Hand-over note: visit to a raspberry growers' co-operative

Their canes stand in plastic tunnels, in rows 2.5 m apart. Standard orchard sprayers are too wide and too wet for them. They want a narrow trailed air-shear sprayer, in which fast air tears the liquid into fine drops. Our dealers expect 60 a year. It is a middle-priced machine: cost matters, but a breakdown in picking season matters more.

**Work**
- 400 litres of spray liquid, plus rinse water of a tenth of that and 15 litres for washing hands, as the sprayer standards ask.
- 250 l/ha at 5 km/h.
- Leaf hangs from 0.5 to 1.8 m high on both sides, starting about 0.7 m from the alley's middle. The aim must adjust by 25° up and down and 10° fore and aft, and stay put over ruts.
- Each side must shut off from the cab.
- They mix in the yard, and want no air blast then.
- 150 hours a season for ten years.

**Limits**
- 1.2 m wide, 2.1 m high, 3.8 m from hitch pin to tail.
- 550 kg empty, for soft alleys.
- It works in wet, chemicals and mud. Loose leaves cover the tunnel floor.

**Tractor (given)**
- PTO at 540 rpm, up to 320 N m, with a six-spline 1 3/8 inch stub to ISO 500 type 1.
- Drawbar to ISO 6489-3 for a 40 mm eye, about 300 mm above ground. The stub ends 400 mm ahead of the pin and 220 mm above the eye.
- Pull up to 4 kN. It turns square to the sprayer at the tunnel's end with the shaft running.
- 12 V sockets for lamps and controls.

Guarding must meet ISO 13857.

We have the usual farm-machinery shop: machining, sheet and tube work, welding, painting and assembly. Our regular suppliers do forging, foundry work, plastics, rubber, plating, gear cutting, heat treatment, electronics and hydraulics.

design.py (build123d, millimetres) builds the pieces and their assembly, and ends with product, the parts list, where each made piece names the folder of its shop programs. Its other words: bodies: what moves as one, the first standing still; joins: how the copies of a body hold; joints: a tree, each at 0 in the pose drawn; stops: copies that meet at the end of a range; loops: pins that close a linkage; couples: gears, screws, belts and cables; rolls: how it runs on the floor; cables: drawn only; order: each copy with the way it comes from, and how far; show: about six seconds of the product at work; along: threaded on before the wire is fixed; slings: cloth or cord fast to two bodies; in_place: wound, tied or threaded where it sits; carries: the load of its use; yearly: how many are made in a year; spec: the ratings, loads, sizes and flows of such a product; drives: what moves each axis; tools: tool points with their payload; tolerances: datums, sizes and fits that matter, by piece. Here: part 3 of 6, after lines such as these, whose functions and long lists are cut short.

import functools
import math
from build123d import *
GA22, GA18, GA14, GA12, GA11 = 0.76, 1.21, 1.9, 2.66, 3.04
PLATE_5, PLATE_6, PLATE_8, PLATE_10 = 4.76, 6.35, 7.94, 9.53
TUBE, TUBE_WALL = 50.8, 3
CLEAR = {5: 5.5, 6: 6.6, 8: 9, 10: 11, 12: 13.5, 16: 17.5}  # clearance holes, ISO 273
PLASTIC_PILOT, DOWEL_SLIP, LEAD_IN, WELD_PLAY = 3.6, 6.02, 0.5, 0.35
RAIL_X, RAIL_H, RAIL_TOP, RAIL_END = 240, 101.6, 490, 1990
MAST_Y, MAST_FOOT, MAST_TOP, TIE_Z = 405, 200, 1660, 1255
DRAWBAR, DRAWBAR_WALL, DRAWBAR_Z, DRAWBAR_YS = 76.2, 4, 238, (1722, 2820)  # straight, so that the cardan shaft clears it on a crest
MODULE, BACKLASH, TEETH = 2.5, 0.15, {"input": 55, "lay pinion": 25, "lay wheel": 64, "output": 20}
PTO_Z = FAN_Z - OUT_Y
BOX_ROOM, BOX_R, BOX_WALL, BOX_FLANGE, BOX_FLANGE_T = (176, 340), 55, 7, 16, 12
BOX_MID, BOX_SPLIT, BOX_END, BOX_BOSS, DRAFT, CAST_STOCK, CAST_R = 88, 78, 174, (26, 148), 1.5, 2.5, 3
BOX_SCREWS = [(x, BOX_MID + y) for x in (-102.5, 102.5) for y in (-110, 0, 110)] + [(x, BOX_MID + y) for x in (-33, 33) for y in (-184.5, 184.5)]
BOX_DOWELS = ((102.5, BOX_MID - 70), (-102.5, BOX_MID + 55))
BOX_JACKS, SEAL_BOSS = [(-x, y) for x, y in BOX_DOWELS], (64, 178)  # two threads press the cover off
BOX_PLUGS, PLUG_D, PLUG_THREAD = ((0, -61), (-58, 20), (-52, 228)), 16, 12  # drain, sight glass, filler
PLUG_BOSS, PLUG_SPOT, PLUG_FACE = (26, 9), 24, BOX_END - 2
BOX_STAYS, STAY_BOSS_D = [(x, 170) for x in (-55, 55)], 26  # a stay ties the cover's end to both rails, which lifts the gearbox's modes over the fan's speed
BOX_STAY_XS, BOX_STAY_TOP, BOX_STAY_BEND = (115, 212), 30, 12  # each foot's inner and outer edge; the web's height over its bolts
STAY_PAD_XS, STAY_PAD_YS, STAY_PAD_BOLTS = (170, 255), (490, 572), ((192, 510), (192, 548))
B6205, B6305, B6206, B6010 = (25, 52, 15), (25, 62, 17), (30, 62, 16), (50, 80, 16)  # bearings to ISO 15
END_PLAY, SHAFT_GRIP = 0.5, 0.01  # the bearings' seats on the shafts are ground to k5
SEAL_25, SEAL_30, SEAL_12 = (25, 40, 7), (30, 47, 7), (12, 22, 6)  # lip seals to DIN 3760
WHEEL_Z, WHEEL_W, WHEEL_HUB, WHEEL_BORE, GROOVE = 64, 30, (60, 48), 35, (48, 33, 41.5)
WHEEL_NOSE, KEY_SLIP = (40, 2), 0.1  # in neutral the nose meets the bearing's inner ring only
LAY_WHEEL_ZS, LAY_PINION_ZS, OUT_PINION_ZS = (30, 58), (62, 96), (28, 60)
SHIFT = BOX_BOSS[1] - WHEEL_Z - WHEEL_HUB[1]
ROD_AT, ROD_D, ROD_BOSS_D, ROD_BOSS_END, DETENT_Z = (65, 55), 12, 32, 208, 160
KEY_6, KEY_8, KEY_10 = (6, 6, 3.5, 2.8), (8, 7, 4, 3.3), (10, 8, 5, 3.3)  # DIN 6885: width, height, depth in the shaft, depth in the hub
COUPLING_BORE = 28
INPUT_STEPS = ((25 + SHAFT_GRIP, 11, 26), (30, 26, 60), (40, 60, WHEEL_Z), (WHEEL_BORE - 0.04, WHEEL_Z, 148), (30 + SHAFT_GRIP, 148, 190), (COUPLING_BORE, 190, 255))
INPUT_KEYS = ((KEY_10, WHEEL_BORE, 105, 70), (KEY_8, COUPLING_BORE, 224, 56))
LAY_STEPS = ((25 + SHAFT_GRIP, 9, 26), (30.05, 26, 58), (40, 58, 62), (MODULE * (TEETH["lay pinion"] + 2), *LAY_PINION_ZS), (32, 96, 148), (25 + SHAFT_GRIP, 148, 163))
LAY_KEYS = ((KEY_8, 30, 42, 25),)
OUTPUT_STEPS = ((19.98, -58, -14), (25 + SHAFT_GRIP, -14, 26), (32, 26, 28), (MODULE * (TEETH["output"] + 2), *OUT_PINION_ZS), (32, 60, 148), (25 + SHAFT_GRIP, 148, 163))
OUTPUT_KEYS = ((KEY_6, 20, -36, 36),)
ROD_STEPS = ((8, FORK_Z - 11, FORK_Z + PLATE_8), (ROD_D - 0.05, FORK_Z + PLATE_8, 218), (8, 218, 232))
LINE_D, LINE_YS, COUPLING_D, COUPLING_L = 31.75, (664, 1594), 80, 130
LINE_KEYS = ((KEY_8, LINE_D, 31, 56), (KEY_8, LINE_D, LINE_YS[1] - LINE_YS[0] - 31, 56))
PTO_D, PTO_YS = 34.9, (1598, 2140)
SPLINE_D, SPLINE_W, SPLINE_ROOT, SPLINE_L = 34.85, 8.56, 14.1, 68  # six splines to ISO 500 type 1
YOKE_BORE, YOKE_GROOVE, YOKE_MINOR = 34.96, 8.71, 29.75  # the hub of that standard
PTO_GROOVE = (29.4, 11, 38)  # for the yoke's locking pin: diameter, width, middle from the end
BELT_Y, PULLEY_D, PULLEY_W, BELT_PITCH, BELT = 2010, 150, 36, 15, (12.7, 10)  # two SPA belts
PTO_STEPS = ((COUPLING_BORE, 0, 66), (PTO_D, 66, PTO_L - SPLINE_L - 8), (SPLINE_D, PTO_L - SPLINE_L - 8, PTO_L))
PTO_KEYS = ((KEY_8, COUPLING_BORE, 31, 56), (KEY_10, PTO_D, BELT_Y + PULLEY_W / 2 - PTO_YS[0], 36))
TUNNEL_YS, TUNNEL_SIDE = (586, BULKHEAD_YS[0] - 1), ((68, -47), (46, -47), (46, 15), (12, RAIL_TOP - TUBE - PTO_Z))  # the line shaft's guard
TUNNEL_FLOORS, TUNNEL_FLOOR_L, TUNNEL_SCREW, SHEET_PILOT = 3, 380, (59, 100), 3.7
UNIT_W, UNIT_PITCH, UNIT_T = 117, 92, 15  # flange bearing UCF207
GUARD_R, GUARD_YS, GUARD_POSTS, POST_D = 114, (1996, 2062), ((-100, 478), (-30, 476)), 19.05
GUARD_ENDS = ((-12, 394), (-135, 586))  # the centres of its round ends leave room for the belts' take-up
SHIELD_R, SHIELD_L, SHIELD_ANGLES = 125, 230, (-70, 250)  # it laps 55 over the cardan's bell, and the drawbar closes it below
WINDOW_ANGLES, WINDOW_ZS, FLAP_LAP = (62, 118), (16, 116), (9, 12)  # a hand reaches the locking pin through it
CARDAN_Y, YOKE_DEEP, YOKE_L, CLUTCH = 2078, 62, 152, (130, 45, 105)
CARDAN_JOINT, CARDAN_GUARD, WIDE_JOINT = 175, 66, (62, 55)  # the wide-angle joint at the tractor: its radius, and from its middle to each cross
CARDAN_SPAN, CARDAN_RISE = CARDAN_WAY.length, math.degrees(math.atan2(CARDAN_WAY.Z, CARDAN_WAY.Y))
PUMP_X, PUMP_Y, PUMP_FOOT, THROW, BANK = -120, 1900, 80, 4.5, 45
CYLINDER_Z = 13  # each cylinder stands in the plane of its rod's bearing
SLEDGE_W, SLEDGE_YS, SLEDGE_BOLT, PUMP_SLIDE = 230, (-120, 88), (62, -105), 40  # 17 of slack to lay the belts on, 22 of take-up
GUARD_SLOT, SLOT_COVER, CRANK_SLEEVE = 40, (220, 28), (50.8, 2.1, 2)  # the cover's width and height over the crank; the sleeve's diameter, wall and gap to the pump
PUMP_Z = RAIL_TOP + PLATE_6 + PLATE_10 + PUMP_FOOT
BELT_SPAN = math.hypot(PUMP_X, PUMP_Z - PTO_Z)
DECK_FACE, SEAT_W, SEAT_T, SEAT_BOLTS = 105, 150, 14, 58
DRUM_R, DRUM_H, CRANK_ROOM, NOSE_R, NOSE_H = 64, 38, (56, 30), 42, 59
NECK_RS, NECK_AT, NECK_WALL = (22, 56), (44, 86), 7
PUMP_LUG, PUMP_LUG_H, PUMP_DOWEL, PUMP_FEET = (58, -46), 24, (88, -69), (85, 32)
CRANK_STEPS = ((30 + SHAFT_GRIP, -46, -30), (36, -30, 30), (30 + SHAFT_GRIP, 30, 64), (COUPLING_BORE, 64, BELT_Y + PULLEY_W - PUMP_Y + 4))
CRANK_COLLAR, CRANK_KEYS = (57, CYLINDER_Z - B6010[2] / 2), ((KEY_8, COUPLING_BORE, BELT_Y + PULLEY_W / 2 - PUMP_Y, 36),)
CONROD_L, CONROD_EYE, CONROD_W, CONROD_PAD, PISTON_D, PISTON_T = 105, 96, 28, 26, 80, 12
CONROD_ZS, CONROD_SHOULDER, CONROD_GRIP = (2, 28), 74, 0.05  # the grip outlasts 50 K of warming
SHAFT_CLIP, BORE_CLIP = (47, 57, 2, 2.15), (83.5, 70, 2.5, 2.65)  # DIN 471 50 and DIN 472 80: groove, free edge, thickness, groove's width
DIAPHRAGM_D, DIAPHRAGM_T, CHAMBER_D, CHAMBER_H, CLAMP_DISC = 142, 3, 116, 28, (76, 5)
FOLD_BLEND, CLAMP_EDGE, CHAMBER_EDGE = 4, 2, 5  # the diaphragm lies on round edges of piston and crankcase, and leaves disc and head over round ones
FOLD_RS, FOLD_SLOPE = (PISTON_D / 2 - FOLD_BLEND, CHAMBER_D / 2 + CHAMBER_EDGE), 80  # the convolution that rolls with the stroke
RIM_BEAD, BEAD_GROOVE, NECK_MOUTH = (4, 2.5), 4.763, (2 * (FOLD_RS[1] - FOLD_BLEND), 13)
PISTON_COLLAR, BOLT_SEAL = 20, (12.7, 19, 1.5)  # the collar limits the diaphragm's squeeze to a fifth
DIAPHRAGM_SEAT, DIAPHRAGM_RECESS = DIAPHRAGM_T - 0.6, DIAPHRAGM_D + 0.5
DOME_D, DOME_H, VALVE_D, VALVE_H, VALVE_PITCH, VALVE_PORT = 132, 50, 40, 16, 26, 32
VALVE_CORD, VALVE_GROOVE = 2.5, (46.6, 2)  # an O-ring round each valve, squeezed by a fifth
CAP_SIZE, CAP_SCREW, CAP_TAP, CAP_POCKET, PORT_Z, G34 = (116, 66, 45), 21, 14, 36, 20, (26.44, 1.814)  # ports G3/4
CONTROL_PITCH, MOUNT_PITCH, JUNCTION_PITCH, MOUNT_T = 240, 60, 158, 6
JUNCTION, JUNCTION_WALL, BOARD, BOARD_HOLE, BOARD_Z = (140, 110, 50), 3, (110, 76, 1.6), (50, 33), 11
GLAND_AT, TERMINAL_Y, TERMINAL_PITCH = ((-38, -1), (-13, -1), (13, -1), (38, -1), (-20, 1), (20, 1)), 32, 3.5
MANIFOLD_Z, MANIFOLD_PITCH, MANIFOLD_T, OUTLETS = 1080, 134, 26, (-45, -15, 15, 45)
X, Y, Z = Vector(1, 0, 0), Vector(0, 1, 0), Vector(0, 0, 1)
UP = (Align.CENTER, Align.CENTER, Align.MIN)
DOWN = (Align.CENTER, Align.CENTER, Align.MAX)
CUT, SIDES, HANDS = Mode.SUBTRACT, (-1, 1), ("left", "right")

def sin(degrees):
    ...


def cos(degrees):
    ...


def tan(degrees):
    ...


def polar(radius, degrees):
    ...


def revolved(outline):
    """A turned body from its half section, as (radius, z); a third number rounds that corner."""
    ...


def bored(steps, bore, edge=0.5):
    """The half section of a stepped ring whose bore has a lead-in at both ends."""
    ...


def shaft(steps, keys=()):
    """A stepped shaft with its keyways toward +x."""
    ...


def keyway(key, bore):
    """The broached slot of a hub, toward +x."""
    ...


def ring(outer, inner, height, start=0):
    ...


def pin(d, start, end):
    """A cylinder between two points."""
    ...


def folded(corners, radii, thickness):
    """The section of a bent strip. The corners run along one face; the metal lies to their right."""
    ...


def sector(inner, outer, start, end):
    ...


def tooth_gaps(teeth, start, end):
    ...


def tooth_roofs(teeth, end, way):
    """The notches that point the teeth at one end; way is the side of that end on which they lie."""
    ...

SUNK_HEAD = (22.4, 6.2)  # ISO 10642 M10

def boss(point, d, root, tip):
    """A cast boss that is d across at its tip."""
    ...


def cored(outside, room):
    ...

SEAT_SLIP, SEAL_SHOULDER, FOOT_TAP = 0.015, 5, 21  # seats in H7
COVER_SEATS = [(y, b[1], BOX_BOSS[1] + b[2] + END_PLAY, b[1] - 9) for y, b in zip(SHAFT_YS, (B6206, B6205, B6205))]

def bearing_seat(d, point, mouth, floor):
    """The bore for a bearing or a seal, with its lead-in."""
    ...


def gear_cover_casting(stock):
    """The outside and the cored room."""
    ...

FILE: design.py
def make_gear_cover():
    with BuildPart() as cover:
        add(cored(*gear_cover_casting(0)))
        for y, d, floor, relief in COVER_SEATS:
            add(bearing_seat(d + SEAT_SLIP, (0, y), BOX_BOSS[1], floor), mode=CUT)
            add(pin(relief, (0, y, floor), (0, y, floor + 2)), mode=CUT)
        add(pin(SEAL_30[1] - 2 * SEAL_SHOULDER, (0, 0, BOX_BOSS[1]), (0, 0, SEAL_BOSS[1])), mode=CUT)
        add(bearing_seat(SEAL_30[1], (0, 0), SEAL_BOSS[1], SEAL_BOSS[1] - SEAL_30[2]), mode=CUT)
        add(pin(ROD_D, (*ROD_AT, BOX_BOSS[1]), (*ROD_AT, ROD_BOSS_END)), mode=CUT)
        add(pin(SEAL_12[1], (*ROD_AT, ROD_BOSS_END - SEAL_12[2]), (*ROD_AT, ROD_BOSS_END)), mode=CUT)
        add(pin(8, (*ROD_AT, DETENT_Z), (BOX_ROOM[0], ROD_AT[1], DETENT_Z)), mode=CUT)
        with Locations(*[(x, y, SEAL_BOSS[1]) for x, y in BOX_STAYS]):
            Cylinder(10 / 2, FOOT_TAP, align=DOWN, mode=CUT)
        with Locations(*[(x, y, PLUG_FACE) for x, y in BOX_PLUGS]):
            Cylinder(PLUG_SPOT / 2, BOX_END - PLUG_FACE, align=UP, mode=CUT)
            Cylinder(PLUG_D / 2, BOX_WALL + PLUG_BOSS[1], align=DOWN, mode=CUT)
        with Locations((0, 0, BOX_SPLIT)):
            with Locations(*BOX_SCREWS):
                Cylinder(CLEAR[6] / 2, BOX_FLANGE_T, align=UP, mode=CUT)
            with Locations(*BOX_DOWELS):
                Cylinder(DOWEL_SLIP / 2, BOX_FLANGE_T, align=UP, mode=CUT)
            with Locations(*BOX_JACKS):
                Cylinder(6 / 2, BOX_FLANGE_T, align=UP, mode=CUT)
    return cover.part


BOX_STAY_Y, BOX_STAY_Z = MAST_Y + SEAL_BOSS[1] + PLATE_8, RAIL_TOP + PLATE_10 + PLATE_8  # the faces on which its bolts bear


def make_gearbox_stay():
    """A web across the cover's end, and a foot on either side of the gearbox. Its wide holes take up the welded frame's scatter."""
    (inner, outer), web, top = BOX_STAY_XS, BOX_STAY_Y - PLATE_8, PTO_Z + BOX_STAYS[0][1] + BOX_STAY_TOP
    with BuildPart() as stay:
        with BuildSketch(Plane.YZ):
            add(folded([(STAY_PAD_YS[0], BOX_STAY_Z), (web, BOX_STAY_Z), (web, top)], [BOX_STAY_BEND], PLATE_8))
        extrude(amount=outer, both=True)
        fillet(stay.edges().filter_by(Axis.Y).group_by(Axis.Z)[-1], 12)
        with BuildSketch(Plane.XZ):
            with Locations((0, BOX_STAY_Z + BOX_STAY_BEND + 2)):
                Rectangle(2 * inner, TUBE, align=(Align.CENTER, Align.MAX))
            with Locations(*[(x, PTO_Z + y) for x, y in BOX_STAYS]):
                Circle(CLEAR[12] / 2)
        extrude(amount=-BOX_STAY_Y, mode=CUT)
        with Locations(*[(s * x, y, BOX_STAY_Z) for s in SIDES for x, y in STAY_PAD_BOLTS]):
            Cylinder(CLEAR[12] / 2, PLATE_8, align=DOWN, mode=CUT)
    return stay.part


def make_stay_pad():
    """Welded on a rail, with its threads beside the tube."""
    with BuildPart() as pad:
        with BuildSketch():
            with Locations((STAY_PAD_XS[0], STAY_PAD_YS[0])):
                RectangleRounded(STAY_PAD_XS[1] - STAY_PAD_XS[0], STAY_PAD_YS[1] - STAY_PAD_YS[0], 6, align=Align.MIN)
            with Locations(*STAY_PAD_BOLTS):
                Circle(10 / 2, mode=CUT)
        extrude(amount=PLATE_10)
    return pad.part


def make_gearbox_input_shaft():
    return shaft(INPUT_STEPS, INPUT_KEYS)


NOSE_Z, SLIDING_KEY = WHEEL_HUB[1] - WHEEL_NOSE[1], (KEY_10[0] + KEY_SLIP, *KEY_10[1:])
INPUT_WHEEL_STEPS = ((MODULE * (TEETH["input"] + 2), 0, WHEEL_W), (WHEEL_HUB[0], WHEEL_W, NOSE_Z), (WHEEL_NOSE[0], NOSE_Z, WHEEL_HUB[1]))
LAY_WHEEL_STEPS = ((MODULE * (TEETH["lay wheel"] + 2), 0, LAY_WHEEL_ZS[1] - LAY_WHEEL_ZS[0]),)
LAY_WHEEL_BORE = 30


def make_input_wheel():
    with BuildPart() as wheel:
        add(revolved(bored(INPUT_WHEEL_STEPS, WHEEL_BORE)))
        add(ring(WHEEL_HUB[0] + 2, GROOVE[0], GROOVE[2] - GROOVE[1], GROOVE[1]), mode=CUT)
        add(keyway(SLIDING_KEY, WHEEL_BORE), mode=CUT)
        add(tooth_gaps(TEETH["input"], 0, WHEEL_W), mode=CUT)
        add(tooth_roofs(TEETH["input"], 0, 1), mode=CUT)
    return wheel.part


def make_layshaft():
    with BuildPart() as lay:
        add(shaft(LAY_STEPS, LAY_KEYS))
        add(tooth_gaps(TEETH["lay pinion"], *LAY_PINION_ZS), mode=CUT)
        add(tooth_roofs(TEETH["lay pinion"], LAY_PINION_ZS[1], -1), mode=CUT)
    return lay.part


def make_lay_wheel():
    with BuildPart() as wheel:
        add(revolved(bored(LAY_WHEEL_STEPS, LAY_WHEEL_BORE)))
        add(keyway(KEY_8, LAY_WHEEL_BORE), mode=CUT)
        add(tooth_gaps(TEETH["lay wheel"], *LAY_WHEEL_STEPS[0][1:]), mode=CUT)
    return wheel.part


OUTPUT_TAP = 22


def make_output_shaft():
    with BuildPart() as out:
        add(shaft(OUTPUT_STEPS, OUTPUT_KEYS))
        add(tooth_gaps(TEETH["output"], *OUT_PINION_ZS), mode=CUT)
        with Locations((0, 0, OUTPUT_STEPS[0][1])):
            Cylinder(8 / 2, OUTPUT_TAP, align=UP, mode=CUT)
    return out.part


FORK_REACH, FORK_HOLE = math.hypot(*ROD_AT), 8.1

def make_selector_fork():
    """The wheel's hub lies at the origin, the rod on +x."""
    with BuildPart() as fork:
        with BuildSketch() as outline:
            Polygon((-8, -36), (22, -36), (FORK_REACH + 11, -9), (FORK_REACH + 11, 9), (22, 36), (-8, 36), align=None)
            fillet(outline.vertices(), 4)
            Circle(GROOVE[0] / 2 + 0.3, mode=CUT)
            Rectangle(20, GROOVE[0] + 0.6, align=(Align.MAX, Align.CENTER), mode=CUT)
            with Locations((FORK_REACH, 0)):
                Circle(FORK_HOLE / 2, mode=CUT)
        extrude(amount=PLATE_8)
    return fork.part


DETENTS, DETENT_W, DETENT_DEEP = (DETENT_Z - SHIFT, DETENT_Z), 3, 1.2


def make_selector_rod():
    with BuildPart() as rod:
        add(shaft(ROD_STEPS))
        for z in DETENTS:
            add(ring(ROD_D + 2, ROD_D - 2 * DETENT_DEEP, DETENT_W, z - DETENT_W / 2), mode=CUT)
    return rod.part


PLUNGER_ZS = (0.7, 16.7)


def make_ball_plunger():
    nose, end = PLUNGER_ZS
    with BuildPart() as plunger:
        add(revolved([(0, nose), (3, nose), (4, nose + 1), (4, end), (0, end)]))
        with Locations((0, 0, nose + 1)):
            Sphere(4.5 / 2)
        with BuildSketch(Plane.XY.offset(end)):
            RegularPolygon(2.3, 6)
        extrude(amount=-4, mode=CUT)
    return plunger.part


def make_selector_knob():
    return revolved([(4, 0), (9, 0), (16, 10), (17, 18), (13, 28), (0, 31), (0, 15), (4, 15)])


def make_oil_plug(height):
    with BuildPart() as plug:
        Cylinder(PLUG_D / 2, PLUG_THREAD, align=DOWN)
        Cylinder(11, 2, align=UP)
        with BuildSketch():
            RegularPolygon(17 / 2, 6, major_radius=False)
        extrude(amount=height)
    return plug.part


def bearing_split(size):
    return size[0] + 0.32 * (size[1] - size[0])


def ball_row(size, play=0):
    return ring(bearing_split(size) + 2, bearing_split(size) - 1.6 - 2 * play, size[2] / 4 + 2 * play, 3 * size[2] / 8 - play)


def make_inner_ring(size):
    with BuildPart() as inner:
        add(revolved(bored(((bearing_split(size), 0, size[2]),), size[0], 1)))
        add(ball_row(size, 0.05), mode=CUT)
    return inner.part


def make_outer_ring(size):
    with BuildPart() as outer:
        add([revolved(bored(((size[1], 0, size[2]),), bearing_split(size) + 0.6)), ball_row(size)])
    return outer.part


def make_lip_seal(size):
    d, outer, width = size
    return revolved([(d / 2, 0.5), (d / 2 + 1, 0), (outer / 2, 0), (outer / 2, width), (outer / 2 - 1.5, width), (outer / 2 - 1.5, 1.5),
                     (d / 2 + 1.5, 1.5), (d / 2 + 1.5, width - 1), (d / 2, width - 2)])


def make_sealing_cap():
    r, width = SEAL_30[1] / 2, SEAL_30[2]
    return revolved([(0, width - 2), (r - 2, width - 2), (r - 2, 0), (r, 0), (r, width), (0, width)])


def make_key(key, length):
    with BuildPart() as feather:
        with BuildSketch():
            SlotOverall(length, key[0])
        extrude(amount=key[1])
    return feather.part


# ---- Drive line

def make_line_shaft():
    with BuildPart() as line:
        Cylinder(LINE_D / 2, LINE_YS[1] - LINE_YS[0], align=UP)
        for key, d, middle, length in LINE_KEYS:
            with BuildSketch(Plane((d / 2 - key[2], 0, middle), x_dir=Z, z_dir=X)):
                SlotOverall(length, key[0])
            extrude(amount=2 * key[2], mode=CUT)
    return line.part


def tunnel_screws():
    """In one floor plate, about its middle."""
    return [(a * TUNNEL_SCREW[0], b * TUNNEL_SCREW[1]) for a in SIDES for b in SIDES]


TUNNEL_L = TUNNEL_YS[1] - TUNNEL_YS[0]
TUNNEL_MIDDLES = [TUNNEL_L * (k + 0.5) / TUNNEL_FLOORS for k in range(TUNNEL_FLOORS)]


def make_shaft_guard():
    """One side of a gabled tunnel over the line shaft and its couplings, with a flange for the floor."""
    corners, bend = [(0, TUNNEL_SIDE[-1][1]), *TUNNEL_SIDE[::-1]], 1.5
    with BuildPart() as guard:
        with BuildSketch():
            add(folded(corners, [bend + GA18, bend + GA18, bend], GA18))
        extrude(amount=TUNNEL_L, dir=Z)
        with BuildSketch(Plane.XZ.offset(-TUNNEL_SIDE[0][1])):
            with Locations(*[(x, middle + z) for middle in TUNNEL_MIDDLES for x, z in tunnel_screws() if x > 0]):
                Circle(SHEET_PILOT / 2)
        extrude(amount=GA18, mode=CUT)
    return guard.part


def make_tunnel_floor():
    with BuildPart() as floor:
        with BuildSketch():
            RectangleRounded(2 * TUNNEL_SIDE[0][0], TUNNEL_FLOOR_L, 4)
            with Locations(*tunnel_screws()):
                Circle(CLEAR[6] / 2, mode=CUT)
        extrude(amount=GA18)
    return floor.part


SPLINE_GAP = (SPLINE_ROOT - SPLINE_W) * tan(30)


def make_pto_shaft():
    end = PTO_STEPS[-1][2]
    with BuildPart() as stub:
        add(shaft(PTO_STEPS, PTO_KEYS))
        add(ring(PTO_D + 2, PTO_GROOVE[0], PTO_GROOVE[1], end - PTO_GROOVE[2] - PTO_GROOVE[1] / 2), mode=CUT)
        for k in range(6):
            with BuildSketch(Plane((*polar(SPLINE_ROOT, 60 * k), end), x_dir=Z, z_dir=(*polar(1, 60 * k), 0))):
                SlotCenterToCenter(2 * SPLINE_L, 2 * SPLINE_GAP)
            extrude(amount=4, taper=-30, mode=CUT)
    return stub.part


def make_coupling():
    """The rigid hub with the sleeve lies under z = 0, the line shaft's crowned hub above: one hinge, so that two couplings centre the line shaft."""
    half, bore, r = COUPLING_L / 2, COUPLING_BORE / 2, COUPLING_D / 2
    with BuildPart() as coupling:
        add(revolved([(bore, -half), (30, -half), (30, -20), (r, -18), (r, 38), (r - 2, 40), (26, 40), (26, half), (LINE_D / 2, half), (LINE_D / 2, 0), (bore, 0)]))
        add(keyway(KEY_8, LINE_D), mode=CUT)
    return coupling.part


def make_bearing_housing():
    with BuildPart() as housing:
        with BuildSketch():
            RectangleRounded(UNIT_W, UNIT_W, 12)
            with GridLocations(UNIT_PITCH, UNIT_PITCH, 2, 2):
                Circle(14 / 2, mode=CUT)
        extrude(amount=UNIT_T)
        Cone(48, 42, 34, align=UP)
        add(revolved([(0, 0), (28, 0), (28, 5.8), (24.3, 5.8), (24.3, 9.8), (27.3, 9.8), (27.3, 28.2), (24.3, 28.2), (24.3, 34), (0, 34)]), mode=CUT)
    return housing.part


def make_bearing_insert():
    return revolved([(PTO_D / 2, 2), (24, 2), (24, 10), (27, 10), (27, 28), (24, 28), (24, 44), (PTO_D / 2, 44)])


BELT_ZS = [PULLEY_W / 2 + s * BELT_PITCH / 2 for s in SIDES]
BELT_TOP = PULLEY_D / 2 + 2.8


def belt_half_width(depth):
    return BELT[0] / 2 - depth * tan(18)


def make_pulley(bore, key):
    grooves = [p for z in BELT_ZS for p in ((BELT_TOP, z - belt_half_width(0)), (BELT_TOP - 13, z - belt_half_width(13)), (BELT_TOP - 13, z + belt_half_width(13)), (BELT_TOP, z + belt_half_width(0)))]
    with BuildPart() as pulley:
        add(revolved([(bore / 2, 0), (32, 0), (34, 12), (56, 12), (58, 0), (BELT_TOP, 0), *grooves, (BELT_TOP, PULLEY_W), (58, PULLEY_W),
                      (56, PULLEY_W - 12), (34, PULLEY_W - 12), (32, PULLEY_W), (bore / 2, PULLEY_W)]))
        add(keyway(key, bore), mode=CUT)
    return pulley.part


def make_v_belt():
    """Round the origin and a second pulley on +x."""
    section = [(BELT_TOP - depth, s * belt_half_width(depth)) for depth, s in ((0, -1), (0, 1), (BELT[1], 1), (BELT[1], -1))]
    with BuildPart() as belt:
        for x, s in ((0, 1), (BELT_SPAN, -1)):
            with BuildSketch(Plane((x, 0, 0), x_dir=Y * s, z_dir=X * s)) as strand:
                Polygon(*section, align=None)
            face = strand.sketch.face()
            extrude(face, amount=BELT_SPAN, dir=X * s)
            revolve(face, Axis((x, 0, 0), Z), 180)
    return belt.part


BELT_ANGLE = math.degrees(math.atan2(PUMP_Z - PTO_Z, -PUMP_X))
GUARD_WAY = Vector(GUARD_ENDS[1]) - Vector(GUARD_ENDS[0])
GUARD_SPAN = GUARD_WAY.length


def guard_outline():
    """As seen from the rear."""
    with BuildSketch() as outline:
        SlotCenterPoint(Vector(GUARD_ENDS[0]) + GUARD_WAY / 2, GUARD_ENDS[1], 2 * GUARD_R)
    return outline.sketch


def make_belt_guard_face():
    """It carries the PTO shield, and is notched for the drawbar."""
    with BuildPart() as face:
        with BuildSketch():
            add(guard_outline())
            with Locations((0, PTO_Z)):
                Circle(SHIELD_R + 3)
                Circle(PTO_D / 2 + 5, mode=CUT)
            with Locations((0, DRAWBAR_Z)):
                Rectangle(DRAWBAR + 6, DRAWBAR + 6, mode=CUT)
            with Locations(*GUARD_POSTS):
                Circle(CLEAR[8] / 2, mode=CUT)
        extrude(amount=GA14)
    return face.part


def make_belt_guard_back():
    """Welded to the guard's posts; the pump's shaft slides in the slot."""
    with BuildPart() as back:
        with BuildSketch():
            add(guard_outline())
            with Locations((0, PTO_Z)):
                Circle(PTO_D / 2 + 5, mode=CUT)
            with Locations(*GUARD_POSTS):
                Circle((POST_D + WELD_PLAY) / 2, mode=CUT)
            with Locations((PUMP_X, PUMP_Z)):
                SlotCenterToCenter(2 * PUMP_SLIDE, GUARD_SLOT, mode=CUT)
        extrude(amount=GA14)
    return back.part


def make_belt_guard_side():
    """Half of the rim: one straight and one round end."""
    with BuildPart() as side:
        with BuildSketch():
            add(sector(GUARD_R - GA14, GUARD_R, 90, 270))
            with Locations((0, GUARD_R)):
                Rectangle(GUARD_SPAN, GA14, align=(Align.MIN, Align.MAX))
        extrude(amount=GUARD_YS[0] - GUARD_YS[1])
    return side.part


FLAP_ANGLES, FLAP_ZS = ([end + s * lap for end, s in zip(ends, SIDES)] for ends, lap in zip((WINDOW_ANGLES, WINDOW_ZS), FLAP_LAP))
FLAP_SCREWS = [((a + b) / 2, sum(WINDOW_ZS) / 2) for a, b in zip(WINDOW_ANGLES, FLAP_ANGLES)]


def flap_holes(d):
    return [pin(d, (*polar(SHIELD_R - 5, a), z), (*polar(SHIELD_R + 5, a), z)) for a, z in FLAP_SCREWS]


def make_pto_shield():
    with BuildPart() as shield:
        with BuildSketch():
            add(sector(SHIELD_R - GA14, SHIELD_R, *SHIELD_ANGLES))
        extrude(amount=SHIELD_L)
        with BuildSketch(Plane.XY.offset(WINDOW_ZS[0])):
            add(sector(SHIELD_R - 5, SHIELD_R + 5, *WINDOW_ANGLES))
        extrude(amount=WINDOW_ZS[1] - WINDOW_ZS[0], dir=Z, mode=CUT)
        add(flap_holes(SHEET_PILOT), mode=CUT)
    return shield.part


def make_shield_flap():
    with BuildPart() as flap:
        with BuildSketch(Plane.XY.offset(FLAP_ZS[0])):
            add(sector(SHIELD_R, SHIELD_R + GA14, *FLAP_ANGLES))
        extrude(amount=FLAP_ZS[1] - FLAP_ZS[0], dir=Z)
        add(flap_holes(CLEAR[5]), mode=CUT)
    return flap.part


YOKE_PIN = PTO_D / 2 + 4.3
JOINT_R = 44


def yoke_hub(length):
    """Splined from z = 0, with its locking pin."""
    root = YOKE_MINOR / 2
    half = (root - YOKE_GROOVE) * tan(30)
    with BuildPart() as hub:
        Cylinder(26, length, align=UP)
        with BuildSketch():
            Circle(YOKE_BORE / 2)
            with PolarLocations(root, 6):
                Polygon((0, -half), (4, -half - 4 * tan(30)), (4, half + 4 * tan(30)), (0, half), align=None, mode=CUT)
        extrude(amount=YOKE_DEEP, mode=CUT)
        lock = YOKE_DEEP - PTO_GROOVE[2] + 2.9
        add(pin(10, (-22, YOKE_PIN, lock), (34, YOKE_PIN, lock)))
    return hub.part


def make_clutch_yoke():
    """The cardan shaft's end on the sprayer: its clutch slips at 400 N m, and lets the fan run on when the PTO stops."""
    d, start, end = CLUTCH
    with BuildPart() as yoke:
        add([yoke_hub(CARDAN_JOINT), revolved([(25, start), (d / 2 - 4, start), (d / 2, start + 4), (d / 2, end - 4), (d / 2 - 4, end), (25, end)])])
        with Locations((0, 0, CARDAN_JOINT)):
            Sphere(JOINT_R)
    return yoke.part


def tractor_end(half):
    """An outline of the cardan shaft's end at the sprayer, turned round to the inner cross of the wide-angle joint."""
    return [(r, CARDAN_SPAN - WIDE_JOINT[1] - z) for r, z in half[::-1]]


def make_cardan_shaft():
    """From the middle of one joint to the middle of the other; the yoke for the tractor lies level."""
    level, (wide, cross) = Vector(-sin(CARDAN_RISE), 0, cos(CARDAN_RISE)), WIDE_JOINT
    half = [(JOINT_R + 8, 35), (27, 60), (27, 80), (29.8, 80), (29.8, 88), (27, 88), (27, 100), (20, 105)]
    double_yoke = [(0, -2 * cross - 12), (wide, -2 * cross - 12), (wide, 12)]
    with BuildPart() as cardan:
        add(revolved([(0, -12), (JOINT_R + 8, -12), *half, *tractor_end(double_yoke + half)]))
        Sphere(JOINT_R + 0.2, mode=CUT)
        with Locations(Location(Plane(Z * CARDAN_SPAN + level * YOKE_L, Y, -level))):
            add(yoke_hub(YOKE_L))
    return cardan.part


def make_cardan_guard():
    r, bell, mouth = CARDAN_GUARD / 2, WIDE_JOINT[0] + 22, -2 * WIDE_JOINT[1] - 25
    outside = [(70, 40), (36, 80), (r, 96)]
    inside = [(r - 2.5, 94), (27.2, 94), (27.2, 88.2), (30, 88.2), (30, 79.8), (27.2, 79.8), (27.2, 74), (36, 74), (67, 38)]
    return revolved([(70, -15), *outside, *tractor_end([*inside, (bell - 3, 18), (bell - 3, mouth), (bell, mouth), (bell, 20), *outside]), *inside, (67, -15)])


# ---- Diaphragm pump: z along the crank, y up

def bank_planes(stagger=CYLINDER_Z):
    return [Plane((0, 0, s * stagger), x_dir=Z, z_dir=(s * sin(BANK), cos(BANK), 0)) for s in SIDES]


def neck_wall(side, at):
    """A section of the outside round one cylinder's funnel. It is centred on the joint face, so that the pattern draws."""
    r = NECK_RS[0] + (NECK_RS[1] - NECK_RS[0]) * (at - NECK_AT[0]) / (NECK_AT[1] - NECK_AT[0]) + NECK_WALL
    with BuildSketch(bank_planes(0)[side > 0].offset(at)) as section:
        Ellipse(r + side * CYLINDER_Z, r + 5)
    return section.sketch.face()


def pump_case_casting():
    """One half of the crankcase as it is cast, above its joint face: the outside and the cored room."""
    joint, stock = Plane.XY.offset(-CAST_STOCK), CAST_STOCK + 2
    with BuildPart() as case:
        add([boss((0, 0), 2 * DRUM_R, -CAST_STOCK, DRUM_H), boss((0, 0), 2 * NOSE_R, DRUM_H, NOSE_H + CAST_STOCK)])
        for s in SIDES:
            with BuildSketch(joint):
                with Locations(Location((0, 0), -s * BANK)):
                    with Locations((0, DECK_FACE - SEAT_T - 2)):
                        Rectangle(SEAT_W + 4, SEAT_T + 2 + stock, align=(Align.CENTER, Align.MIN))
            extrude(amount=SEAT_W / 2 + s * CYLINDER_Z + CAST_STOCK, taper=DRAFT)
            loft([neck_wall(s, at) for at in (NECK_AT[0] - NECK_WALL, DECK_FACE - SEAT_T + 2)], ruled=True)
        with BuildSketch(joint):
            with Locations((0, PUMP_LUG[1] - 6)):
                RectangleRounded(2 * PUMP_LUG[0] + 28, 40, 12)
        extrude(amount=PUMP_LUG_H + CAST_STOCK, taper=DRAFT)
        with BuildSketch(joint):
            with Locations((0, -PUMP_FOOT - stock)):
                Rectangle(2 * PUMP_FEET[0] + 40, 22 + stock, align=(Align.CENTER, Align.MIN))
        extrude(amount=PUMP_FEET[1] + 16 + CAST_STOCK, taper=DRAFT)
        split(bisect_by=joint)
    with BuildPart() as room:
        add(boss((0, 0), 2 * CRANK_ROOM[0], -CAST_STOCK - 1, CRANK_ROOM[1]))
        for plane in bank_planes():
            add([Solid.make_cone(*NECK_RS, NECK_AT[1] - NECK_AT[0], plane.offset(NECK_AT[0])), Solid.make_cylinder(NECK_RS[1], 40, plane.offset(NECK_AT[1]))])
    return case.part, room.part


CRANK_FLOOR, CRANK_RELIEF, WEEP = CRANK_ROOM[1] + B6206[2] + END_PLAY / 2, 52, (5, 14)


def rounded_bore(d, mouth, floor, edge):
    """A bore whose mouth is rounded."""
    r, beyond = d / 2, mouth + math.copysign(1, mouth - floor)
    return revolved([(0, beyond), (r + edge + 1, beyond), (r + edge + 1, mouth), (r, mouth, edge), (r, floor), (0, floor)])


def make_pump_case_half():
    with BuildPart() as case:
        add(cored(*pump_case_casting()))
        split(bisect_by=Plane.XY)
        add(pin(2 * NOSE_R + 3, (0, 0, NOSE_H), (0, 0, NOSE_H + 2 * CAST_STOCK)), mode=CUT)
        split(bisect_by=Plane.XZ.offset(PUMP_FOOT), keep=Keep.BOTTOM)
        for plane in bank_planes():
            split(bisect_by=plane.offset(DECK_FACE), keep=Keep.BOTTOM)
            with Locations(plane.offset(DECK_FACE)):
                with Locations((SEAT_BOLTS, -SEAT_BOLTS), (SEAT_BOLTS, SEAT_BOLTS)):
                    Cylinder(10 / 2, SEAT_T + 2, align=DOWN, mode=CUT)
                add(rounded_bore(NECK_MOUTH[0], 0, -NECK_MOUTH[1], FOLD_BLEND), mode=CUT)
        add([bearing_seat(B6206[1] + SEAT_SLIP, (0, 0), CRANK_ROOM[1], CRANK_FLOOR), bearing_seat(SEAL_30[1], (0, 0), NOSE_H, NOSE_H - SEAL_30[2])], mode=CUT)
        add([pin(CRANK_RELIEF, (0, 0, 0), (0, 0, CRANK_FLOOR + 2)), pin(SEAL_30[1] - 2 * SEAL_SHOULDER, (0, 0, 0), (0, 0, NOSE_H))], mode=CUT)
        for s, d in zip(SIDES, (10, CLEAR[10])):
            add(pin(d, (s * PUMP_LUG[0], PUMP_LUG[1], 0), (s * PUMP_LUG[0], PUMP_LUG[1], PUMP_LUG_H)), mode=CUT)
            add(pin(DOWEL_SLIP if s > 0 else 6, (s * PUMP_DOWEL[0], PUMP_DOWEL[1], 0), (s * PUMP_DOWEL[0], PUMP_DOWEL[1], 10)), mode=CUT)
            add(pin(10, (s * PUMP_FEET[0], -PUMP_FOOT, PUMP_FEET[1]), (s * PUMP_FEET[0], 24 - PUMP_FOOT, PUMP_FEET[1])), mode=CUT)
        add(pin(WEEP[0], (0, -PUMP_FOOT, WEEP[1]), (0, -40, WEEP[1])), mode=CUT)  # the drain that shows a torn diaphragm
    return case.part


CLIP_Z, ECCENTRIC_END = CRANK_COLLAR[1] + B6010[2], 26
ECCENTRIC_STEPS = ((B6010[0] + SHAFT_GRIP, -ECCENTRIC_END, -CRANK_COLLAR[1]), (CRANK_COLLAR[0], -CRANK_COLLAR[1], CRANK_COLLAR[1]), (B6010[0] + SHAFT_GRIP, CRANK_COLLAR[1], ECCENTRIC_END))
CLIP_GROOVES = (-CLIP_Z - SHAFT_CLIP[3], CLIP_Z)


def make_pump_crankshaft():
    """The eccentric lies toward +x, like the keyway."""
    with BuildPart() as crank:
        add(shaft(CRANK_STEPS, CRANK_KEYS))
        add([pin(d, (THROW, 0, start), (THROW, 0, end)) for d, start, end in ECCENTRIC_STEPS])
        with Locations((THROW, 0)):
            add([ring(CRANK_COLLAR[0], SHAFT_CLIP[0], SHAFT_CLIP[3], z) for z in CLIP_GROOVES], mode=CUT)
    return crank.part


def make_circlip(size):
    """Open toward -y."""
    groove, edge, thickness, _ = size
    with BuildPart() as clip:
        add(ring(max(groove, edge), min(groove, edge), thickness))
        Box(groove / 6, groove, thickness, align=(Align.CENTER, Align.MAX, Align.MIN), mode=CUT)
    return clip.part


def conrod_outline():
    with BuildSketch() as outline:
        Circle(CONROD_EYE / 2)
        Rectangle(CONROD_W, CONROD_L - PISTON_T, align=(Align.CENTER, Align.MIN))
        fillet(outline.vertices().filter_by_position(Axis.Y, 30, 50), 12)
    return outline.sketch


def make_pump_rod():
    """Its bearing lies between a shoulder and a circlip, in line with the piston's bolt."""
    top = CONROD_L - PISTON_T
    with BuildPart() as rod:
        with BuildSketch(Plane.XY.offset(CONROD_ZS[0])):
            add(conrod_outline())
            Circle(CONROD_SHOULDER / 2, mode=CUT)
        extrude(amount=CONROD_ZS[1] - CONROD_ZS[0])
        add(bearing_seat(B6010[1] - CONROD_GRIP, (0, 0), CONROD_ZS[1], CRANK_COLLAR[1]), mode=CUT)
        add(pin(BORE_CLIP[0], (0, 0, CLIP_Z), (0, 0, CLIP_Z + BORE_CLIP[3])), mode=CUT)
        add(pin(12, (0, top, CYLINDER_Z), (0, top - CONROD_PAD, CYLINDER_Z)), mode=CUT)
    return rod.part


PISTON_LINE = [(20, -PISTON_T), (PISTON_D / 2, -7), (PISTON_D / 2, 0, FOLD_BLEND)]
CLAMP_LINE = [(CLAMP_DISC[0] / 2, 0, CLAMP_EDGE), (CLAMP_DISC[0] / 2, 3.5), (20, CLAMP_DISC[1])]
COLLAR_LINE, PISTON_BORE = [(PISTON_COLLAR / 2, 0), (PISTON_COLLAR / 2, DIAPHRAGM_SEAT)], 12.5


def make_pump_piston():
    return revolved([(PISTON_BORE / 2, -PISTON_T), *PISTON_LINE, *COLLAR_LINE, (PISTON_BORE / 2, DIAPHRAGM_SEAT)])


def make_diaphragm_disc():
    return revolved([(PISTON_BORE / 2, 0), *CLAMP_LINE, (PISTON_BORE / 2, CLAMP_DISC[1])])


def make_bolt_seal():
    return ring(BOLT_SEAL[1], BOLT_SEAL[0], BOLT_SEAL[2])


# With the eccentric at the top, each rod leans a little from its cylinder's axis
ROD_LEAN = math.degrees(math.asin(THROW * sin(BANK) / CONROD_L))
ROD_PLACE = Pos(0, THROW) * Rot(0, 0, -BANK - ROD_LEAN)
PISTON_PLACE = ROD_PLACE * Location(Plane((0, CONROD_L, CYLINDER_Z), x_dir=Z, z_dir=Y))
SEAT_PLACE = Location(bank_planes()[1].offset(DECK_FACE))


def fold_line(lift):
    """The convolution at half stroke, from the piston to the rim, as (radius, z); lift counts from its dry side."""
    (inner, outer), middle = FOLD_RS, sum(FOLD_RS) / 2
    reach = (outer - inner) / 2 / sin(FOLD_SLOPE)
    blend, trough, angles = FOLD_BLEND + lift, reach - FOLD_BLEND - lift, [FOLD_SLOPE * k / 4 for k in range(5)]
    half = [(inner + blend * sin(a), blend * cos(a) - FOLD_BLEND) for a in angles]
    half += [(middle - trough * sin(a), reach * cos(FOLD_SLOPE) - FOLD_BLEND - trough * cos(a)) for a in angles[-2::-1]]
    return half + [(2 * middle - r, z) for r, z in half[-2::-1]]


def make_diaphragm():
    """Its rim lies on the crankcase with a bead in the head's groove, its middle on the piston. The fold between them bulges away from the pressure."""
    middle, (inner, outer), rim = Plane(SEAT_PLACE.inverse() * PISTON_PLACE), FOLD_RS, DIAPHRAGM_D / 2

    def circle(r, z):
        follows = (1 + cos(180 * min(max((r - inner) / (outer - inner), 0), 1))) / 2
        return Wire.make_circle(r, Plane(middle.origin * follows, X, Z + (middle.z_dir - Z) * follows).offset(z))

    under, over = ([circle(r, z) for r, z in [(PISTON_COLLAR / 2, lift), *fold_line(lift), (rim, lift)]] for lift in (0, DIAPHRAGM_T))
    faces = [face for rings in (under, over) for face in (Face(rings[1], rings[:1]), Shell.make_loft(rings[1:-1]).face(), Face(rings[-1], rings[-2:-1]))]
    with BuildPart() as diaphragm:
        add(Solid(Shell(faces + [Shell.make_loft([under[k], over[k]], ruled=True).face() for k in (0, -1)])).fix())
        add(ring(DIAPHRAGM_D - 0.5, DIAPHRAGM_D - 0.5 - 2 * RIM_BEAD[0], RIM_BEAD[1], DIAPHRAGM_T))
    return diaphragm.part


def pump_head_casting():
    """The outside and the cored room."""
    with BuildPart() as head:
        with BuildSketch(Plane.XY.offset(-CAST_STOCK)):
            RectangleRounded(SEAT_W, SEAT_W, 17)
        extrude(amount=SEAT_T + CAST_STOCK, taper=DRAFT)
        add(boss((0, 0), DOME_D - 6, SEAT_T, DOME_H + CAST_STOCK))
        fillet(head.faces().filter_by(Plane.XY).sort_by(Axis.Z)[1].inner_wires()[0].edges(), CAST_R)
    room = boss((0, 0), CHAMBER_D - 10, -CAST_STOCK, CHAMBER_H - CAST_STOCK)
    return head.part, room.fillet(CAST_R, room.faces().sort_by(Axis.Z)[-1].edges())


def make_pump_head():
    with BuildPart() as head:
        add(cored(*pump_head_casting()))
        split(bisect_by=Plane.XY)
        split(bisect_by=Plane.XY.offset(DOME_H), keep=Keep.BOTTOM)
        Cylinder(DIAPHRAGM_RECESS / 2, DIAPHRAGM_SEAT, align=UP, mode=CUT)
        add(ring(DIAPHRAGM_RECESS, DIAPHRAGM_RECESS - 2 * BEAD_GROOVE, RIM_BEAD[1], DIAPHRAGM_SEAT), mode=CUT)
        add(rounded_bore(CHAMBER_D, DIAPHRAGM_SEAT, CHAMBER_H, CHAMBER_EDGE), mode=CUT)
        with GridLocations(2 * SEAT_BOLTS, 2 * SEAT_BOLTS, 2, 2):
            Cylinder(CLEAR[10] / 2, SEAT_T, align=UP, mode=CUT)
        with Locations((0, 0, DOME_H)):
            with GridLocations(2 * VALVE_PITCH, 0, 2, 1):
                Cylinder(VALVE_GROOVE[0] / 2, VALVE_GROOVE[1], align=DOWN, mode=CUT)
                Cylinder(VALVE_D / 2, VALVE_H, align=DOWN, mode=CUT)
                Cylinder(VALVE_PORT / 2, DOME_H, align=DOWN, mode=CUT)
            with GridLocations(0, 2 * CAP_SCREW, 1, 2):
                Cylinder(8 / 2, CAP_TAP, align=DOWN, mode=CUT)
    return head.part


def make_valve_cover():
    with BuildPart() as cover:
        with BuildSketch():
            RectangleRounded(*CAP_SIZE[:2], 12)
        extrude(amount=CAP_SIZE[2])
        with GridLocations(2 * VALVE_PITCH, 0, 2, 1):
            Cylinder(VALVE_PORT / 2, CAP_POCKET, align=UP, mode=CUT)
        with GridLocations(0, 2 * CAP_SCREW, 1, 2):
            Cylinder(CLEAR[8] / 2, CAP_SIZE[2], align=UP, mode=CUT)
        add([pin(G34[0], (s * CAP_SIZE[0] / 2, 0, PORT_Z), (s * (VALVE_PITCH + 6), 0, PORT_Z)) for s in SIDES], mode=CUT)
    return cover.part


def make_pump_valve():
    """Seat, poppet and cage; it opens toward +z."""
    with BuildPart() as valve:
        add(revolved([(11, 0), (VALVE_D / 2, 0), (VALVE_D / 2, VALVE_H), (16, VALVE_H), (16, 4), (11, 4)]))
        add(revolved([(0, 3), (10, 4.2), (13, 4.2), (13, 6), (3, 7), (3, VALVE_H - 2), (0, VALVE_H - 2)]))
        with Locations((0, 0, VALVE_H)):
            Box(34, 5, 2.5, align=DOWN)
    return valve.part


def make_valve_o_ring():
    with BuildPart() as cord:
        Torus((VALVE_D + VALVE_CORD) / 2, VALVE_CORD / 2)
    return cord.part


TAIL_L = 42


def make_hose_tail():
    with BuildPart() as tail:
        add(revolved([(10, -13), (G34[0] / 2, -13), (G34[0] / 2, 0), (12.5, 0), (12.5, TAIL_L), (10, TAIL_L)]))
        with BuildSketch():
            RegularPolygon(30 / 2, 6, major_radius=False)
            Circle(10, mode=CUT)
        extrude(amount=9)
    return tail.part


VESSEL_D, VESSEL_YS, VESSEL_Z, VESSEL_TAIL = 70, (-40, 85), 55, 65
VESSEL_WAY = Vector(*polar(1, -18))
VESSEL_INLET = Vector(0, -15, VESSEL_Z) + VESSEL_WAY * VESSEL_TAIL


def make_air_vessel():
    """On a head's suction port, with y up. The air in its dome feeds each stroke, so that the hose's column flows evenly."""
    with BuildPart() as vessel:
        add(pin(VESSEL_D, *[(0, y, VESSEL_Z) for y in VESSEL_YS]))
        fillet(vessel.edges().filter_by(GeomType.CIRCLE), 15)
        with BuildSketch():
            RegularPolygon(34 / 2, 6, major_radius=False)
        extrude(amount=14)
        inlet = (VESSEL_INLET - VESSEL_WAY * VESSEL_TAIL, VESSEL_INLET)
        add([pin(G34[0], (0, 0, -13), (0, 0, VESSEL_Z)), pin(25, *inlet)])
        add([pin(VESSEL_D - 10, (0, VESSEL_YS[0] + 8, VESSEL_Z), (0, VESSEL_YS[1] - 8, VESSEL_Z)), pin(20, (0, 0, -13), (0, 0, VESSEL_Z)), pin(20, *inlet)], mode=CUT)
    return vessel.part


# ---- Controls: z stands off the panel, y up

CONTROL_AXIS, LEVER_X, SECTION_XS, GAUGE_X, RETURN_X = 55, 70, (-105, -45), 15, 115
CONTROL_INLET, SOLENOID_SOCKET = (LEVER_X, -66, CONTROL_AXIS + 12), (48, CONTROL_AXIS + 31)
MANIFOLD_INLET, MANIFOLD_OUTLET = (0, 0, 52), (34, 14)


def mount_plate(pitch, hole):
    with BuildPart() as plate:
        with BuildSketch():
            RectangleRounded(pitch + 24, 36, 8)
            with GridLocations(pitch, 0, 2, 1):
                Circle(hole / 2, mode=CUT)
        extrude(amount=MOUNT_T)
    return plate.part


VALVE_TOP, LEVER_PLAY = 40, 0.2


def lever_valve(height):
    """A valve's body under z = 0, with the stem and the two stop pins for its lever."""
    with BuildPart() as valve:
        add([pin(62, (0, 0, -height), (0, 0, 0)), pin(12, (0, 0, 0), (0, 0, 16)), pin(20, (0, 0, 16), (0, 0, 19))])
        with Locations((13.9, 22), (-22, -13.9)):
            Cylinder(3, 12, align=UP)
    return valve.part


def make_control_block():
    z = CONTROL_AXIS
    with BuildPart() as block:
        with Locations((0, -45, 0)):
            add(mount_plate(CONTROL_PITCH, CLEAR[6]))
            with Locations((0, 14, 0)):
                Box(200, 24, z, align=UP)
        add(pin(52, (-140, 0, z), (130, 0, z)))
        for x in SECTION_XS:
            with Locations((x, 48, z)):
                Box(52, 60, 62)
            add(pin(16, (x, 0, z), (x, 0, 0)))
        with Locations((LEVER_X, 0, z + VALVE_TOP)):
            add(lever_valve(VALVE_TOP))
        add([pin(58, (GAUGE_X, 0, z + 12), (GAUGE_X, -130, z + 12)), pin(22, (GAUGE_X, 0, z), (GAUGE_X, 50, z))])
        add([pin(25, (LEVER_X, 0, z + 12), CONTROL_INLET), pin(25, (RETURN_X, 0, z), (RETURN_X, 0, 0)), pin(16, (LEVER_X, 0, z), (LEVER_X, 0, 0))])
        add([pin(14, (130, 0, z), (160, 0, z)), pin(22, (160, 0, z), (163, 0, z))])
        add(pin(13.16, (GAUGE_X, 38, z), (GAUGE_X, 50, z)), mode=CUT)
    return block.part


def make_main_lever():
    with BuildPart() as lever:
        with BuildSketch():
            Circle(22)
            Polygon((-12, 0), (12, 0), (7, 85), (-7, 85), align=None)
            Circle(6.1, mode=CUT)
        extrude(amount=15.6)
    return lever.part


def make_regulator_knob():
    with BuildPart() as knob:
        add(ring(54, 14.2, 29.6))
        with PolarLocations(30, 8):
            Cylinder(6, 29.6, align=UP, mode=CUT)
    return knob.part


def make_gauge():
    with BuildPart() as gauge:
        add([pin(13.16, (0, 0, -11), (0, 0, 0)), pin(18, (0, 0, 0), (0, 0, 22)), pin(63, (0, -14, 48), (0, 14, 48))])
        add(pin(56, (0, 12, 48), (0, 14, 48)), mode=CUT)
    return gauge.part


FILTER_AXIS, DAMPER_AXIS, TAIL_PITCH = 62, 72, 44  # two clipped hoses lie side by side
RINSE_VALVE, RINSE_PORT = (-100, 42, FILTER_AXIS + 45), (-100, 42, -10)

FILTER_PORTS = ((RINSE_VALVE[0], -30, FILTER_AXIS), *((68, -30, FILTER_AXIS + s * TAIL_PITCH / 2) for s in SIDES))  # the inlet, and an outlet to each pump head
DAMPER_PORTS = (*((-s * TAIL_PITCH / 2, -8, 130) for s in SIDES), (85, 40, DAMPER_AXIS))  # an inlet from each pump head, and the outlet


def make_suction_filter():
    z = FILTER_AXIS
    with BuildPart() as strainer:
        add(mount_plate(MOUNT_PITCH, 6))
        Box(30, 30, z, align=UP)
        add([pin(84, (0, 62, z), (0, 20, z)), pin(38, (0, 25, z), (0, -15, z)), pin(98, (0, -12, z), (0, -34, z)), pin(80, (0, -30, z), (0, -150, z)), pin(38, (RINSE_VALVE[0], 42, z), (68, 42, z))])
        with Locations((68, 42, z)):
            Box(30, 40, TAIL_PITCH + 30)
        with Locations(Location(RINSE_VALVE, (0, 0, 180))):
            add(lever_valve(75))
        add(pin(19, RINSE_PORT, (*RINSE_PORT[:2], z)))
        add([pin(d, port, (port[0], 42, port[2])) for d, port in zip((32, 25, 25), FILTER_PORTS)])
    return strainer.part


def make_pulsation_damper():
    z = DAMPER_AXIS
    with BuildPart() as damper:
        add(mount_plate(MOUNT_PITCH, 6))
        Box(30, 30, z, align=UP)
        with Locations(Location((0, 0, z), (-90, 0, 0))):
            add(revolved([(0, -30), (20, -30), (20, 24), (56, 36), (62, 36), (62, 50), (56, 50), (44, 72), (20, 84), (4, 85), (4, 100), (0, 100)]))
        outlet = DAMPER_PORTS[2]
        add([pin(30, (-TAIL_PITCH / 2 - 16, -8, z), (outlet[0] + 16, -8, z)), pin(25, (outlet[0], -8, z), outlet), *(pin(25, (*port[:2], z), port) for port in DAMPER_PORTS[:2])])
    return damper.part


def make_line_manifold():
    """Screwed to a post at z = 0. The inlet stands toward +z, the outlets toward +y."""
    with BuildPart() as manifold:
        Box(MANIFOLD_PITCH + 16, 26, MANIFOLD_T, align=UP)
        add([pin(14, (0, 0, 14), MANIFOLD_INLET), *(pin(12, (x, 0, 14), (x, *MANIFOLD_OUTLET)) for x in OUTLETS)])
        with GridLocations(MANIFOLD_PITCH, 0, 2, 1):
            Cylinder(CLEAR[5] / 2, MANIFOLD_T, align=UP, mode=CUT)
    return manifold.part


def board_holes():
    return [(a * BOARD_HOLE[0], b * BOARD_HOLE[1]) for a in SIDES for b in SIDES]


def lid_posts():
    return [(a * (JUNCTION[0] / 2 - 7), b * (JUNCTION[1] / 2 - 7)) for a in SIDES for b in SIDES]


GLAND_Z, PLUG_L = 16, 105


def make_junction_box():
    w, h, deep = JUNCTION
    with BuildPart() as box:
        with BuildSketch():
            RectangleRounded(w, h, 7)
        extrude(amount=deep)
        with BuildSketch():
            RectangleRounded(w + 34, 24, 5)
            with GridLocations(JUNCTION_PITCH, 0, 2, 1):
                Circle(CLEAR[6] / 2, mode=CUT)
        extrude(amount=MOUNT_T)
        with Locations((0, 0, JUNCTION_WALL)):
            Box(w - 2 * JUNCTION_WALL, h - 2 * JUNCTION_WALL, deep, align=UP, mode=CUT)
        for points, d, top in ((board_holes(), 7, BOARD_Z), (lid_posts(), 10, deep)):
            with Locations(*points):
                Cylinder(d / 2, top, align=UP)
            with Locations(*[(x, y, top) for x, y in points]):
                Cylinder(2.2 / 2, 9, align=DOWN, mode=CUT)
        add([pin(16, (x, 0, GLAND_Z), (x, s * h, GLAND_Z)) for x, s in GLAND_AT], mode=CUT)
    return box.part


def make_junction_lid():
    with BuildPart() as lid:
        with BuildSketch():
            RectangleRounded(*JUNCTION[:2], 7)
            with Locations(*lid_posts()):
                Circle(3.2 / 2, mode=CUT)
        extrude(amount=JUNCTION_WALL)
    return lid.part


def make_junction_board():
    with BuildPart() as board:
        with BuildSketch():
            Rectangle(*BOARD[:2])
            with Locations(*board_holes()):
                Circle(3.2 / 2, mode=CUT)
        extrude(amount=BOARD[2])
    return board.part


def make_gland():
    with BuildPart() as gland:
        add(revolved([(4.5, -8), (8, -8), (8, 0), (7.6, 0), (7.6, 5.5), (10.6, 5.5), (10.6, 19), (7.6, 25), (4.5, 25)]))
        with BuildSketch():
            RegularPolygon(19 / 2, 6, major_radius=False)
            Circle(4.5, mode=CUT)
        extrude(amount=3.5)
    return gland.part


def make_trailer_plug():
    return revolved([(0, 0), (18, 0), (18, 28), (21, 28), (21, 62), (12, 85), (8, PLUG_L), (0, PLUG_L)])


def make_plug_holder():
    with BuildPart() as holder:
        with BuildSketch():
            with GridLocations(56, 0, 2, 1):
                RectangleRounded(60, 50, 6)
                Circle(18, mode=CUT)
        extrude(amount=PLATE_6)
    return holder.part


# ---- Standard fasteners: the face that bears on the work is z = 0

HEXAGON = {5: (8, 3.5, 4.7, 6.2), 6: (10, 4, 5.2, 7), 8: (13, 5.3, 6.8, 9.2), 10: (16, 6.4, 8.4, 11.4), 12: (18, 7.5, 10.8, 14.4), 16: (24, 10, 14.8, 19)}
WASHERS = {6: (6.4, 12, 1.6), 10: (10.5, 20, 2), 12: (13, 24, 2.5)}


def make_hex_bolt(d, length):
    with BuildPart() as bolt:
        with BuildSketch():
            RegularPolygon(HEXAGON[d][0] / 2, 6, major_radius=False)
        extrude(amount=HEXAGON[d][1])
        add(revolved([(0, 0), (d / 2, 0), (d / 2, 0.6 - length), (d / 2 - 0.6, -length), (0, -length)]))
    return bolt.part


def make_cap_screw(d, length):
    head = {5: 8.5, 6: 10, 8: 13, 10: 16}[d]
    with BuildPart() as screw:
        add(revolved([(0, d), (head / 2, d), (head / 2, 0), (d / 2, 0), (d / 2, 0.6 - length), (d / 2 - 0.6, -length), (0, -length)]))
        with BuildSketch(Plane.XY.offset(d)):
            RegularPolygon({5: 4, 6: 5, 8: 6, 10: 8}[d] / 2, 6, major_radius=False)
        extrude(amount=-0.55 * d, mode=CUT)
    return screw.part


def make_lock_nut(d):
    flats, _, height, total = HEXAGON[d]
    with BuildPart() as nut:
        with BuildSketch():
            RegularPolygon(flats / 2, 6, major_radius=False)
        extrude(amount=height)
        with Locations((0, 0, height)):
            Cone(0.47 * flats, 0.4 * flats, total - height, align=UP)
        Cylinder(d / 2, total, align=UP, mode=CUT)
    return nut.part


def make_plain_nut(d):
    with BuildPart() as nut:
        with BuildSketch():
            RegularPolygon(HEXAGON[d][0] / 2, 6, major_radius=False)
            Circle(d / 2, mode=CUT)
        extrude(amount=HEXAGON[d][2])
    return nut.part


def make_sunk_screw(length):
    """M10; z = 0 is the top of its head."""
    with BuildPart() as screw:
        add(revolved([(0, 0), (SUNK_HEAD[0] / 2, 0), (5, -SUNK_HEAD[1]), (5, 0.6 - length), (4.4, -length), (0, -length)]))
        with BuildSketch():
            RegularPolygon(6 / 2, 6, major_radius=False)
        extrude(amount=-4, mode=CUT)
    return screw.part


def make_washer(d):
    return ring(WASHERS[d][1], WASHERS[d][0], WASHERS[d][2])


def make_pan_screw(d, length, pointed=False):
    head, high = 1.9 * d, (0.83 if pointed else 0.74) * d
    tip = [(d / 2, 0.8 * d - length), (0.1 * d, -length)] if pointed else [(d / 2, 0.6 - length), (d / 2 - 0.6, -length)]
    with BuildPart() as screw:
        add(revolved([(0, high), (0.33 * head, high), (head / 2, 0.5 * high), (head / 2, 0), (d / 2, 0), *tip, (0, -length)]))
        for turn in (0, 90):
            with Locations(Location((0, 0, high), (0, 0, turn))):
                Box(d, 0.22 * d, high, mode=CUT)
    return screw.part


def make_dowel(d, length):
    return shaft(((d, 0, length),))


# ---- Where everything stands

def place(point, up=Z, right=None):
    """The piece's origin at the point, its z along up and its x along right."""
    return Location(Plane(Vector(point), x_dir=right or (Y if abs(Vector(up).X) > 0.9 else X), z_dir=up))


def ahead(x, y, z):
    return place((x, y, z), Y, -X)


def astern(x, y, z):
    return place((x, y, z), -Y, X)


def on(frame, x=0, y=0, z=0, flip=False, turn=0):
    return frame * Pos(x, y, z) * Rot(0, 0, turn) * Rot(180 * flip, 0, 0)


def spot(frame, x=0, y=0, z=0):
    return (frame * Pos(x, y, z)).position


AT = {}  # each piece's places, in the order of its copies

# Spouts and their holders
SPOUT, HOLDER, MOUTH, HOSE_START, HOSE_END = {}, {}, {}, {}, {}
